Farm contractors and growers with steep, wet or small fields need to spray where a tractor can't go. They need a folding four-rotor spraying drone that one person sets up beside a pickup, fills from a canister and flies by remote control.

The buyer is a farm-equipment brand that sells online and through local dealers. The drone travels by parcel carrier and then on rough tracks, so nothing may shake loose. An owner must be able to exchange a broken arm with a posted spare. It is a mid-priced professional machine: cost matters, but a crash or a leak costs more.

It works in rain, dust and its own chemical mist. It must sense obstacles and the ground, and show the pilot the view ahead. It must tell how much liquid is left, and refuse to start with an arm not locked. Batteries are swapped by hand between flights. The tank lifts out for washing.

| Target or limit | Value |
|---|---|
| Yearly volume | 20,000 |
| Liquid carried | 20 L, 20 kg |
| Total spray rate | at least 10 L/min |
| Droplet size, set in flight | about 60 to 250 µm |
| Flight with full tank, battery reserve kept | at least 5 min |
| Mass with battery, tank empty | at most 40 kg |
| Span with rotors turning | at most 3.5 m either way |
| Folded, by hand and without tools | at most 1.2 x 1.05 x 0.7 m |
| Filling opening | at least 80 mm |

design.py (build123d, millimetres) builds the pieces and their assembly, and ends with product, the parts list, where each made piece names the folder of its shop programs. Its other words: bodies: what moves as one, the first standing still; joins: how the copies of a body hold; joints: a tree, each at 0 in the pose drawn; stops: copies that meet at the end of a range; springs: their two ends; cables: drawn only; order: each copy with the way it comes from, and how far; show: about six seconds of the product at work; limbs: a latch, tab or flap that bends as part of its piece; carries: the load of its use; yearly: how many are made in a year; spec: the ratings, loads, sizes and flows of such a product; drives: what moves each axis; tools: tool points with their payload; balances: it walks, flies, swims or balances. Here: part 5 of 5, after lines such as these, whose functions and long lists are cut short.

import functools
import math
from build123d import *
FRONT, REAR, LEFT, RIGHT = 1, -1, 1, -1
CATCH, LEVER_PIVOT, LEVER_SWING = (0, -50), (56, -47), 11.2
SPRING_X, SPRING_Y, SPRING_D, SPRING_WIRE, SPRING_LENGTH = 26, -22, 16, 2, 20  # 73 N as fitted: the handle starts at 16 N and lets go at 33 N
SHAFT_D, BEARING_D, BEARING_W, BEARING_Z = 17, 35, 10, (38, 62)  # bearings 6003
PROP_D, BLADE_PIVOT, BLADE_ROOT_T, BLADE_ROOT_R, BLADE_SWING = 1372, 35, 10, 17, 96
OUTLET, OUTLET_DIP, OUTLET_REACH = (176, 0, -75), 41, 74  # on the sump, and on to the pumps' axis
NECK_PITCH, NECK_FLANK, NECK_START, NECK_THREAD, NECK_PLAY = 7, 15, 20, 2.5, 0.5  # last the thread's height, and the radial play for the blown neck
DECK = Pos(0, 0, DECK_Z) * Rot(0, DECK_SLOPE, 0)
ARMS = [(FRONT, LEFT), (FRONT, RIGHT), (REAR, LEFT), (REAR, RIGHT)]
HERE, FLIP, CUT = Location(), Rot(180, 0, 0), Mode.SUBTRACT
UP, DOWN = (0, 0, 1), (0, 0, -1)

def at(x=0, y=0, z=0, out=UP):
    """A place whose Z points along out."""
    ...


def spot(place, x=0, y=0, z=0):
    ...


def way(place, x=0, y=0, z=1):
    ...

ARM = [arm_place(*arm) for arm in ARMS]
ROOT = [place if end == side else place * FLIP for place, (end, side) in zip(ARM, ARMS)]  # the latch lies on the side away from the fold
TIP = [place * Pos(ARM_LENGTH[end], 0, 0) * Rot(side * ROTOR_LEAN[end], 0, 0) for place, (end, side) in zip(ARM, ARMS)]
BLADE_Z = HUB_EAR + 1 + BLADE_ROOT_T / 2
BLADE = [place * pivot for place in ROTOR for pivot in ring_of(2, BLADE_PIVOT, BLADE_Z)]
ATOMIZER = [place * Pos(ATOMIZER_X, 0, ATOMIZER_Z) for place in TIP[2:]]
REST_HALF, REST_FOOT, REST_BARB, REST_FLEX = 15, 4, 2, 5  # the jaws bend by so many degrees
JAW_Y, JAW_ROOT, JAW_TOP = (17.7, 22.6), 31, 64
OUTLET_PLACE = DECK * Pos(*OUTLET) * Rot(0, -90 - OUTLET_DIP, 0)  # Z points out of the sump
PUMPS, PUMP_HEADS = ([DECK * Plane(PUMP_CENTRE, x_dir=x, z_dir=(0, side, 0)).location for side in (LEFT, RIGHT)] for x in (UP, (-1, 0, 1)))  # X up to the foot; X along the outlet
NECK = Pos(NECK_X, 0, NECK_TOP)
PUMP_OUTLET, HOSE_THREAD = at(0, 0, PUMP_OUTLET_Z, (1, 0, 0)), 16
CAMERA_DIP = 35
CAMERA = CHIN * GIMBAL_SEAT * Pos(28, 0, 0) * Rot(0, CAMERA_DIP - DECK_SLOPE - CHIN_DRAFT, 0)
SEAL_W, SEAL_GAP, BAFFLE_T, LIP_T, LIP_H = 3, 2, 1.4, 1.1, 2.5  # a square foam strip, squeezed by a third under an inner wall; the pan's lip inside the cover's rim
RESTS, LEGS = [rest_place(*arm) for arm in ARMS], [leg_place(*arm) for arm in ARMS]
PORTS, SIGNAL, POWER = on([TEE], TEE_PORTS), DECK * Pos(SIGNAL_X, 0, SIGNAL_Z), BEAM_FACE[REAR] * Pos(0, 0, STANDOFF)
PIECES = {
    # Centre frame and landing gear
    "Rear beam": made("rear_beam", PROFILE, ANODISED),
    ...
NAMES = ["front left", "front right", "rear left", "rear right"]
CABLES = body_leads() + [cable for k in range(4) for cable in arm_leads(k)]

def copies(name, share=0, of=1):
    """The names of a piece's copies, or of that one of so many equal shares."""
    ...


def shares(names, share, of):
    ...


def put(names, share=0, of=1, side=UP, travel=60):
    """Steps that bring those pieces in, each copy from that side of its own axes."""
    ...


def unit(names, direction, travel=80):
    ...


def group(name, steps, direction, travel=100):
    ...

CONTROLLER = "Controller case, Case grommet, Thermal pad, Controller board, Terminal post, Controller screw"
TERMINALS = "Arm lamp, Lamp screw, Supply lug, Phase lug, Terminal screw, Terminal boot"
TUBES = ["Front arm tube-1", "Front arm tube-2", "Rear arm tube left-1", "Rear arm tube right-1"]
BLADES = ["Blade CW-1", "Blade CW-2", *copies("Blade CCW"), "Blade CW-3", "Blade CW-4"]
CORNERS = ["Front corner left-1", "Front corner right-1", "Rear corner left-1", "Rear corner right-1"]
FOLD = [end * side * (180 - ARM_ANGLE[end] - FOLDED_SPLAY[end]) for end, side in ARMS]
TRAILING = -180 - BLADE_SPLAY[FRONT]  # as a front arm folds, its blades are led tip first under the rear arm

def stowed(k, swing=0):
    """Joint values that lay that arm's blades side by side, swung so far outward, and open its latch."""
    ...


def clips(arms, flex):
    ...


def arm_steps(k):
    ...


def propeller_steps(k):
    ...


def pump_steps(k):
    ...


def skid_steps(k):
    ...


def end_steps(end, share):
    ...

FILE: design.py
def order():
    forward, up = way(DECK, 1, 0, 0), way(DECK)
    steps = end_steps("Rear", 1) + put("Side beam left, Side beam right", side=(1, 0, 0)) + group("front end", end_steps("Front", 0), forward)
    steps += put("Side bolt, Side nut, Side rivet nut, Face grommet, Top grommet, Battery grommet, Arm rest, Rest screw, Tank saddle, Saddle screw, Load cell, Cell screw, Battery guide, Guide screw, Hose coupler, Coupler screw")
    gear = group("left skid", skid_steps(0), UP) + put("Front brace, Rear brace") + put("Brace bolt, Brace nut", 0, 4) + put("Brace bolt, Brace nut", 2, 4)
    gear += group("right skid", skid_steps(1), (0, -1, 0)) + put("Brace bolt, Brace nut", 1, 4) + put("Brace bolt, Brace nut", 3, 4)
    power = put("Power board, Arm socket, Main bush") + put("Main terminal", side=DOWN) + put("Main terminal screw, Main boot")
    steps += put("Battery socket", side=(1, 0, 0)) + put("Connector screw, Standoff") + group("power board", power, way(POWER)) + put("Power screw")
    for k in range(4):
        steps += group(f"arm {k + 1}", arm_steps(k), way(ARM[k], 1, 0, 0)) + unit([f"Lead roller-{k + 1}"], way(ROOT[k], 0, 1, 0), 40)
        steps += put("Fold pin, Catch pin", k, 4, travel=90) + put("Fold nut, Catch nut", k, 4, travel=20)
    steps += put("Plus plug, Minus plug, Nose seal, Tail seal", travel=30)
    tray = put("Nose tray, Radar foot, Nose radar, Radar screw, Radome, Vision unit, Vision screw", travel=110) + put("Vision seal", side=(1, 0, 0))
    board = put("Signal board, Module seal, Spray module, Avionics module, Radio module, Module screw")
    chin = put("Camera chin") + unit(["Camera servo-1", "Pilot camera-1"], forward) + put("Servo screw, Servo nut", travel=20)
    pan = put("Nose pan, Nose grommet") + group("signal board", board, up) + put("Signal screw") + group("chin", chin, -up) + put("Chin screw")
    steps += group("tray", tray, forward) + put("Tray screw") + group("nose pan", pan, forward, 200) + put("Nose pan screw")
    steps += [{"group": "nose cover", "steps": put("Nose cover, Radar collar")}, {"put": ["@nose cover"], "path": [list(up * LIP_H), [0, 0, 220]]}]
    steps += put("Nose screw, Nose beam screw", travel=110)
    steps += put("Tail pan", side=DOWN, travel=90) + put("Tail pan screw") + put("Ground radar", side=(1, 0, 0)) + put("Ground radar screw", travel=20)
    steps += group("landing gear", gear, DOWN) + put("Socket screw", 0, 2, travel=25) + [{"put": copies("Socket screw", 1, 2), "path": [[0, 0, -16], [70, 0, -70]]}]
    steps += group("tail cover", put("Tail cover, Satellite antenna, Antenna nut"), UP) + put("Tail screw, Tail beam screw")
    pumps = put("Sump tee, Union collar, Collar circlip, Union seal") + [step for k in (0, 1) for step in group(f"pump {k + 1}", pump_steps(k), way(PUMPS[k]))]
    tank = put("Tank, Tank foot, Tank boss, Tank outlet, Sump strainer, Level sensor", side=DOWN) + put("Sensor screw") + group("pumps", pumps, way(OUTLET_PLACE))
    tank += put("Pump foot screw", travel=25) + put("Flow meter", side=DOWN) + put("Meter screw") + put("Pump guard", side=DOWN, travel=90) + put("Guard screw")
    steps += group("tank", tank, up, 300) + put("Tank clip", side=(-1, 0, 0), travel=30)
    steps += group("strainer", put("Fill strainer, Neck gasket", side=DOWN, travel=70), UP) + put("Tank plug", side=DOWN) + group("cap", put("Tank cap, Vent valve, Cap gasket", side=DOWN), UP, 24)
    steps[-1] |= {"lead": NECK_PITCH, "at": NECK.position}
    lid = put("Battery lid, Battery handle, Handle screw, Battery button, Button nut")
    battery = put("Battery case, Cell stack", travel=220) + put("Battery plug", side=(-1, 0, 0)) + put("Plug screw, Plug nut", travel=14) + group("battery lid", lid, UP) + put("Lid screw")
    return steps + [step for k in range(4) for step in propeller_steps(k)] + group("battery", battery, UP, 300)


def hinge(name, parent, place, **words):
    return {"name": name, "type": "hinge", "on": parent, "moves": name, "at": list(place.position), "axis": list(way(place)), **words}


bodies, joints, stops, springs, drives, limbs = {"frame": []}, [], [], [], [], []
joins = [["Radome-1", "Radar foot-1", "weld"], ["Tank outlet-1", "Tank-1", "weld"], ["Cell stack-1", "Battery case-1", "glue"], ["Radar collar-1", "Nose cover-1", "snap"],
         ["Nose grommet-1", "Nose pan-1", "snap"], ["Vent valve-1", "Tank cap-1", "snap"], ["Cap gasket-1", "Tank cap-1", "press"], ["Neck gasket-1", "Fill strainer-1", "press"],
         ["Nose seal-1", "Front beam-1", "glue"], ["Tail seal-1", "Rear beam-1", "glue"], *([part, "Power board-1", "solder"] for part in copies("Arm socket") + copies("Main bush")),
         *([*pair, "press"] for part, seat in (("Plus plug", "Arm socket"), ("Minus plug", "Arm socket"), ("Main boot", "Main bush")) for pair in zip(copies(part), copies(seat))),
         *([*pair, "glue"] for pair in zip(copies("Vision seal"), copies("Vision unit"))),
         *([boss, "Tank-1", "weld"] for boss in copies("Tank foot") + copies("Tank boss")),
         *([clip, foot, "snap"] for clip, foot in zip(copies("Tank clip"), copies("Tank foot"))),  # the soles carry the weight; the clips, through the cells' pins, hold the tank down
         *(["Battery lid-1", guide, "snap"] for guide in copies("Battery guide"))]  # the battery rests on the guides, and their detents only keep it from lifting
for beam, nuts, grommets in (("Side beam left-1", copies("Side rivet nut", 0, 2), []), ("Side beam right-1", copies("Side rivet nut", 1, 2), []),
                             ("Front beam-1", copies("Front rivet nut"), copies("Face grommet")),
                             ("Rear beam-1", copies("Rear rivet nut"), copies("Top grommet") + copies("Battery grommet"))):
    joins += [[nut, beam, "crimp"] for nut in nuts] + [[ring, beam, "snap"] for ring in grommets]
for k, name in enumerate(NAMES):
    n, arm, rotor, latch = k + 1, f"{name} arm", f"{name} rotor", f"{name} latch"
    bodies[arm] = [TUBES[k]] + shares("Arm root, Fold bush, Latch spring, Lever pin, Lever nut, Root screw, Motor mount, Tube screw, Stalk screw, Pod shell left, Pod shell right, Pod screw, "
                                      f"{CONTROLLER}, Potting, {TERMINALS}, Controller cover, Case screw, Motor base, Motor screw, Stator, Bearing outer, Outer spacer, Bearing circlip", k, 4)
    bodies[arm] += copies("Rod antenna", k, 2) if k < 2 else shares("Stalk, Atomizer shell left, Atomizer shell right, Atomizer screw, Atomizer motor, Drip valve, Hose clip", k - 2, 2)
    bodies[latch] = shares("Latch lever, Latch screw, Latch sensor", k, 4)
    bodies[rotor] = shares("Motor bell, Magnet ring, Bearing inner, Inner spacer, Motor shaft, Shaft nut, Rotor hub, Blade washer, Blade spring, Blade clamp, Hub screw, Blade bolt", k, 4)
    joins += [[f"Lead sleeve-{n}", CORNERS[k], "press"], [f"Case grommet-{n}", f"Controller case-{n}", "snap"], [f"Potting-{n}", f"Controller case-{n}", "glue"], [f"Latch sensor-{n}", f"Latch lever-{n}", "glue"]]
    joins += [[CORNERS[k], beam, "glue"] for beam in (["Front beam-1", "Rear beam-1"][k // 2], ["Side beam left-1", "Side beam right-1"][k % 2])]  # epoxy fills the stubs' draft
    for post, boot in zip(copies("Terminal post", k, 4), copies("Terminal boot", k, 4)):
        joins += [[post, f"Controller board-{n}", "solder"], [boot, post, "press"]]
    joins += [[TUBES[k], f"Arm root-{n}", "glue"], [TUBES[k], f"Motor mount-{n}", "glue"], [f"Thermal pad-{n}", f"Controller case-{n}", "glue"], [f"Stator-{n}", f"Motor base-{n}", "glue"],
              [f"Magnet ring-{n}", f"Motor bell-{n}", "glue"], [f"Motor shaft-{n}", f"Motor bell-{n}", "press"], *([bush, f"Arm root-{n}", "press"] for bush in copies("Fold bush", k, 4))]
    first = {} if k < 2 else {**stowed(k - 2, TRAILING), **clips([k - 2], REST_FLEX), f"{NAMES[k - 2]} arm": FOLD[k - 2]}  # the front arms fold first
    joints += [hinge(arm, "frame", ARM[k], range=sorted((0, FOLD[k])), after={**first, **stowed(k), **clips([k], REST_FLEX)}, holds_by=[f"Latch lever-{n}", f"Catch pin-{n}"]),
               hinge(latch, arm, ROOT[k] * Pos(*LEVER_PIVOT) * FLIP, range=[0, LEVER_SWING], holds_by="hand"), hinge(rotor, arm, TIP[k] * Pos(0, 0, BEARING_Z[1]))]
    stops += [{"joint": arm, "at": 0, "between": [f"Arm root-{n}", f"Catch pin-{n}"]}, {"joint": arm, "at": FOLD[k], "between": [TUBES[k], f"Arm rest-{n}"]},
              {"joint": latch, "at": LEVER_SWING, "between": [f"Latch lever-{n}", f"Arm root-{n}"]}]
    springs.append({"copy": f"Latch spring-{n}", "from": [arm, spot(ROOT[k], SPRING_X, SPRING_Y)], "to": [latch, spot(ROOT[k], SPRING_X, SPRING_Y - SPRING_LENGTH)]})
    drives.append({"joint": rotor, "by": [f"Stator-{n}", f"Magnet ring-{n}"], "rated": 9.2, "peak": 18, "speed": 15000})
    for jaw, side in zip(clips([k], 0), (LEFT, RIGHT)):  # no hand sets these jaws: the tube pushes them aside, and they spring back
        y0, y1 = sorted((side * (JAW_Y[0] + 0.15), side * (JAW_Y[1] + 1)))
        limbs.append({"name": jaw, "of": f"Arm rest-{n}", "box": [[-REST_HALF - 1, y0, JAW_ROOT + 1], [REST_HALF + 1, y1, JAW_TOP + 1]], "at": spot(RESTS[k], 0, side * (JAW_Y[1] - 1.2), JAW_ROOT + 1),
                      "axis": way(RESTS[k], -side, 0, 0), "range": [0, REST_FLEX]})
    for b in (0, 1):
        blade = f"{name} blade {b + 1}"
        bodies[blade] = [BLADES[2 * k + b]]
        joints.append(hinge(blade, rotor, BLADE[2 * k + b], range=[-BLADE_SWING, BLADE_SWING], holds_by=[f"Blade washer-{4 * k + 2 * b + 1}", BLADES[2 * k + b]]))
for k, name in enumerate(("left", "right")):
    n, pump, impeller, disc = k + 1, f"{name} pump", f"{name} impeller", f"{name} disc"
    bodies[pump] = shares("Pump shaft, Magnet hub, Magnet screw, Drive magnet", k, 2)
    bodies[impeller] = shares("Impeller magnet, Impeller bush, Impeller", k, 2)  # the magnets keep it in step with the pump's shaft through the wall
    bodies[disc] = shares("Atomizer shaft, Lower disc, Upper disc, Disc nut", k, 2)
    joins += [[f"Pump spindle-{n}", f"Pump wall-{n}", "overmould"], [f"Impeller magnet-{n}", f"Impeller-{n}", "overmould"], [f"Drive magnet-{n}", f"Magnet hub-{n}", "glue"],
              [f"Impeller bush-{n}", f"Impeller-{n}", "overmould"], [f"Upper disc-{n}", f"Lower disc-{n}", "weld"]]
    joints += [hinge(pump, "frame", PUMPS[k] * Pos(0, 0, 90)), hinge(impeller, "frame", PUMPS[k] * Pos(0, 0, 55)), hinge(disc, f"rear {name} arm", ATOMIZER[k])]
    drives += [{"joint": pump, "by": [f"Pump motor-{n}", f"Pump shaft-{n}"], "rated": 0.08, "peak": 0.16, "speed": 48000},
               {"joint": impeller, "by": [f"Pump motor-{n}", f"Impeller magnet-{n}"], "rated": 0.08, "peak": 0.16, "speed": 48000},
               {"joint": disc, "by": [f"Atomizer motor-{n}", f"Atomizer shaft-{n}"], "rated": 0.05, "peak": 0.1, "speed": 96000}]
bodies["cap"] = ["Tank cap-1", "Vent valve-1", "Cap gasket-1"]
joints.append(hinge("cap", "frame", NECK, type="screw", pitch=NECK_PITCH, range=[0, 1080], comes_out=True, holds_by=["Cap gasket-1", "Fill strainer-1"]))
bodies["camera"] = ["Pilot camera-1"]
joints.append(hinge("camera", "frame", CAMERA * at(out=(0, 1, 0)), range=[-CAMERA_DIP, 90 - CAMERA_DIP]))
drives.append({"joint": "camera", "by": ["Camera servo-1", "Pilot camera-1"], "rated": 0.1, "peak": 0.2, "speed": 90})


def spraying(turns):
    """Rotors in counter-turning pairs, with pumps and discs running."""
    rotors = {f"{name} rotor": -end * side * 360 * turns for name, (end, side) in zip(NAMES, ARMS)}
    return {**rotors, **{f"{side} {part}": -720 * turns for side in ("left", "right") for part in ("pump", "impeller", "disc")}}


def parked(arms, swing=0):
    return {joint: value + spraying(4).get(joint, 0) for k in arms for joint, value in stowed(k, swing).items()}


product = {
    "name": "Folding four-rotor spraying drone, 20 L",
    "yearly": 20000,
    "pieces": PIECES, "bodies": bodies, "joins": joins, "joints": joints, "stops": stops, "springs": springs, "limbs": limbs, "drives": drives, "order": order(),
    "tools": [{"on": "Tank-1", "at": spot(DECK, 105, 0, 70), "payload_kg": 20}],
    "balances": True,
    # Rails: 52.2 V from the pack, 129 A in loaded hover and 320 A for seconds, through its fuse and switch, the 350 A blade socket and 11 mm leads to the power board;
    #   52.2 V on to the nose through a 10 A fuse; there six fused, short-proof 100 V converters give 12 V 1 A each: to the flight controller, the radio, the radar, each vision
    #   unit, and by fused branches to camera, spray module and tank sensors. Each controller makes its own 12 V and 3.3 V.
    # Rotor motors: a pair of 6 mm leads (80 A peak) from keyed 120 A plugs on the power board to 130 A posts on each controller board, three phase leads on to the stator;
    #   sensorless, by three phase shunts and three phase voltages; no brake. The rotor CAN bus joins the flight controller to the four controllers and to nothing else.
    # Lamps and drip valves (12 V), atomizer motors (52.2 V, 1.9 A, 3 A fuse): outputs of that arm's controller. Latch sensor: its input; no rotor starts until all four hooks are home.
    # Pump motors (52.2 V, 1.6 A each): from the signal board's 5 A fuse through the tank's plug, which also carries their commands, the flow meter and the level sensor
    #   to the spray module. That module reads the load cells too, and stops a pump that runs dry.
    # Sensor CAN bus: both radars, the pack's management board, spray and radio modules, camera servo and spotlights. Ground radar: 52.2 V through a 1 A fuse on the power board.
    # Video: a serial pair from each vision unit to the flight controller, with a common sync; 100BASE-T1 pairs from the pilot camera and the flight controller to the radio.
    # Antennas: coaxial leads to the radio and avionics modules.
    # Stop: the battery's button or the remote control's stop key opens the pack's switch, which cuts every drive. The radio module sends the key's signal
    #   over the sensor CAN bus straight to the pack's management board, with first priority and without the flight controller.
    # The leads cross each hinge in a braided sleeve, which is not drawn
    "cables": CABLES,
    "show": [{"move": {**spraying(4), "camera": 50}, "seconds": 2.8, "steady": True},
             {"move": {**parked(range(4)), **clips(range(4), REST_FLEX), "camera": 0}, "seconds": 0.8},
             {"move": {**parked((0, 1), TRAILING), **{f"{NAMES[k]} arm": FOLD[k] for k in (0, 1)}}, "seconds": 1.2},
             {"move": {f"{NAMES[k]} arm": FOLD[k] for k in (2, 3)}, "seconds": 1},
             {"move": {**parked((0, 1), -363), **clips(range(4), 0), **{f"{name} latch": 0 for name in NAMES}}, "seconds": 0.7}],
    "carries": [{"on": ["Tank-1"], "newtons": 200}],
    "spec": {"grams": 36000, "volts": 52.2,  # with the battery, tank empty; leads and hoses add about 1.8 kg
             "loads": [{"on": f"Rotor hub-{k + 1}", "newtons": 230, "way": way(place), "at": spot(place, z=BLADE_Z)} for k, place in enumerate(TIP)],  # full thrust
             "flows": [{"of": "water", "bar": 2, "in": spot(PORTS[2], z=OUTLET_REACH - 3), "out": spot(pump * PUMP_OUTLET, z=43), "bore": 4} for pump in PUMP_HEADS]},
}
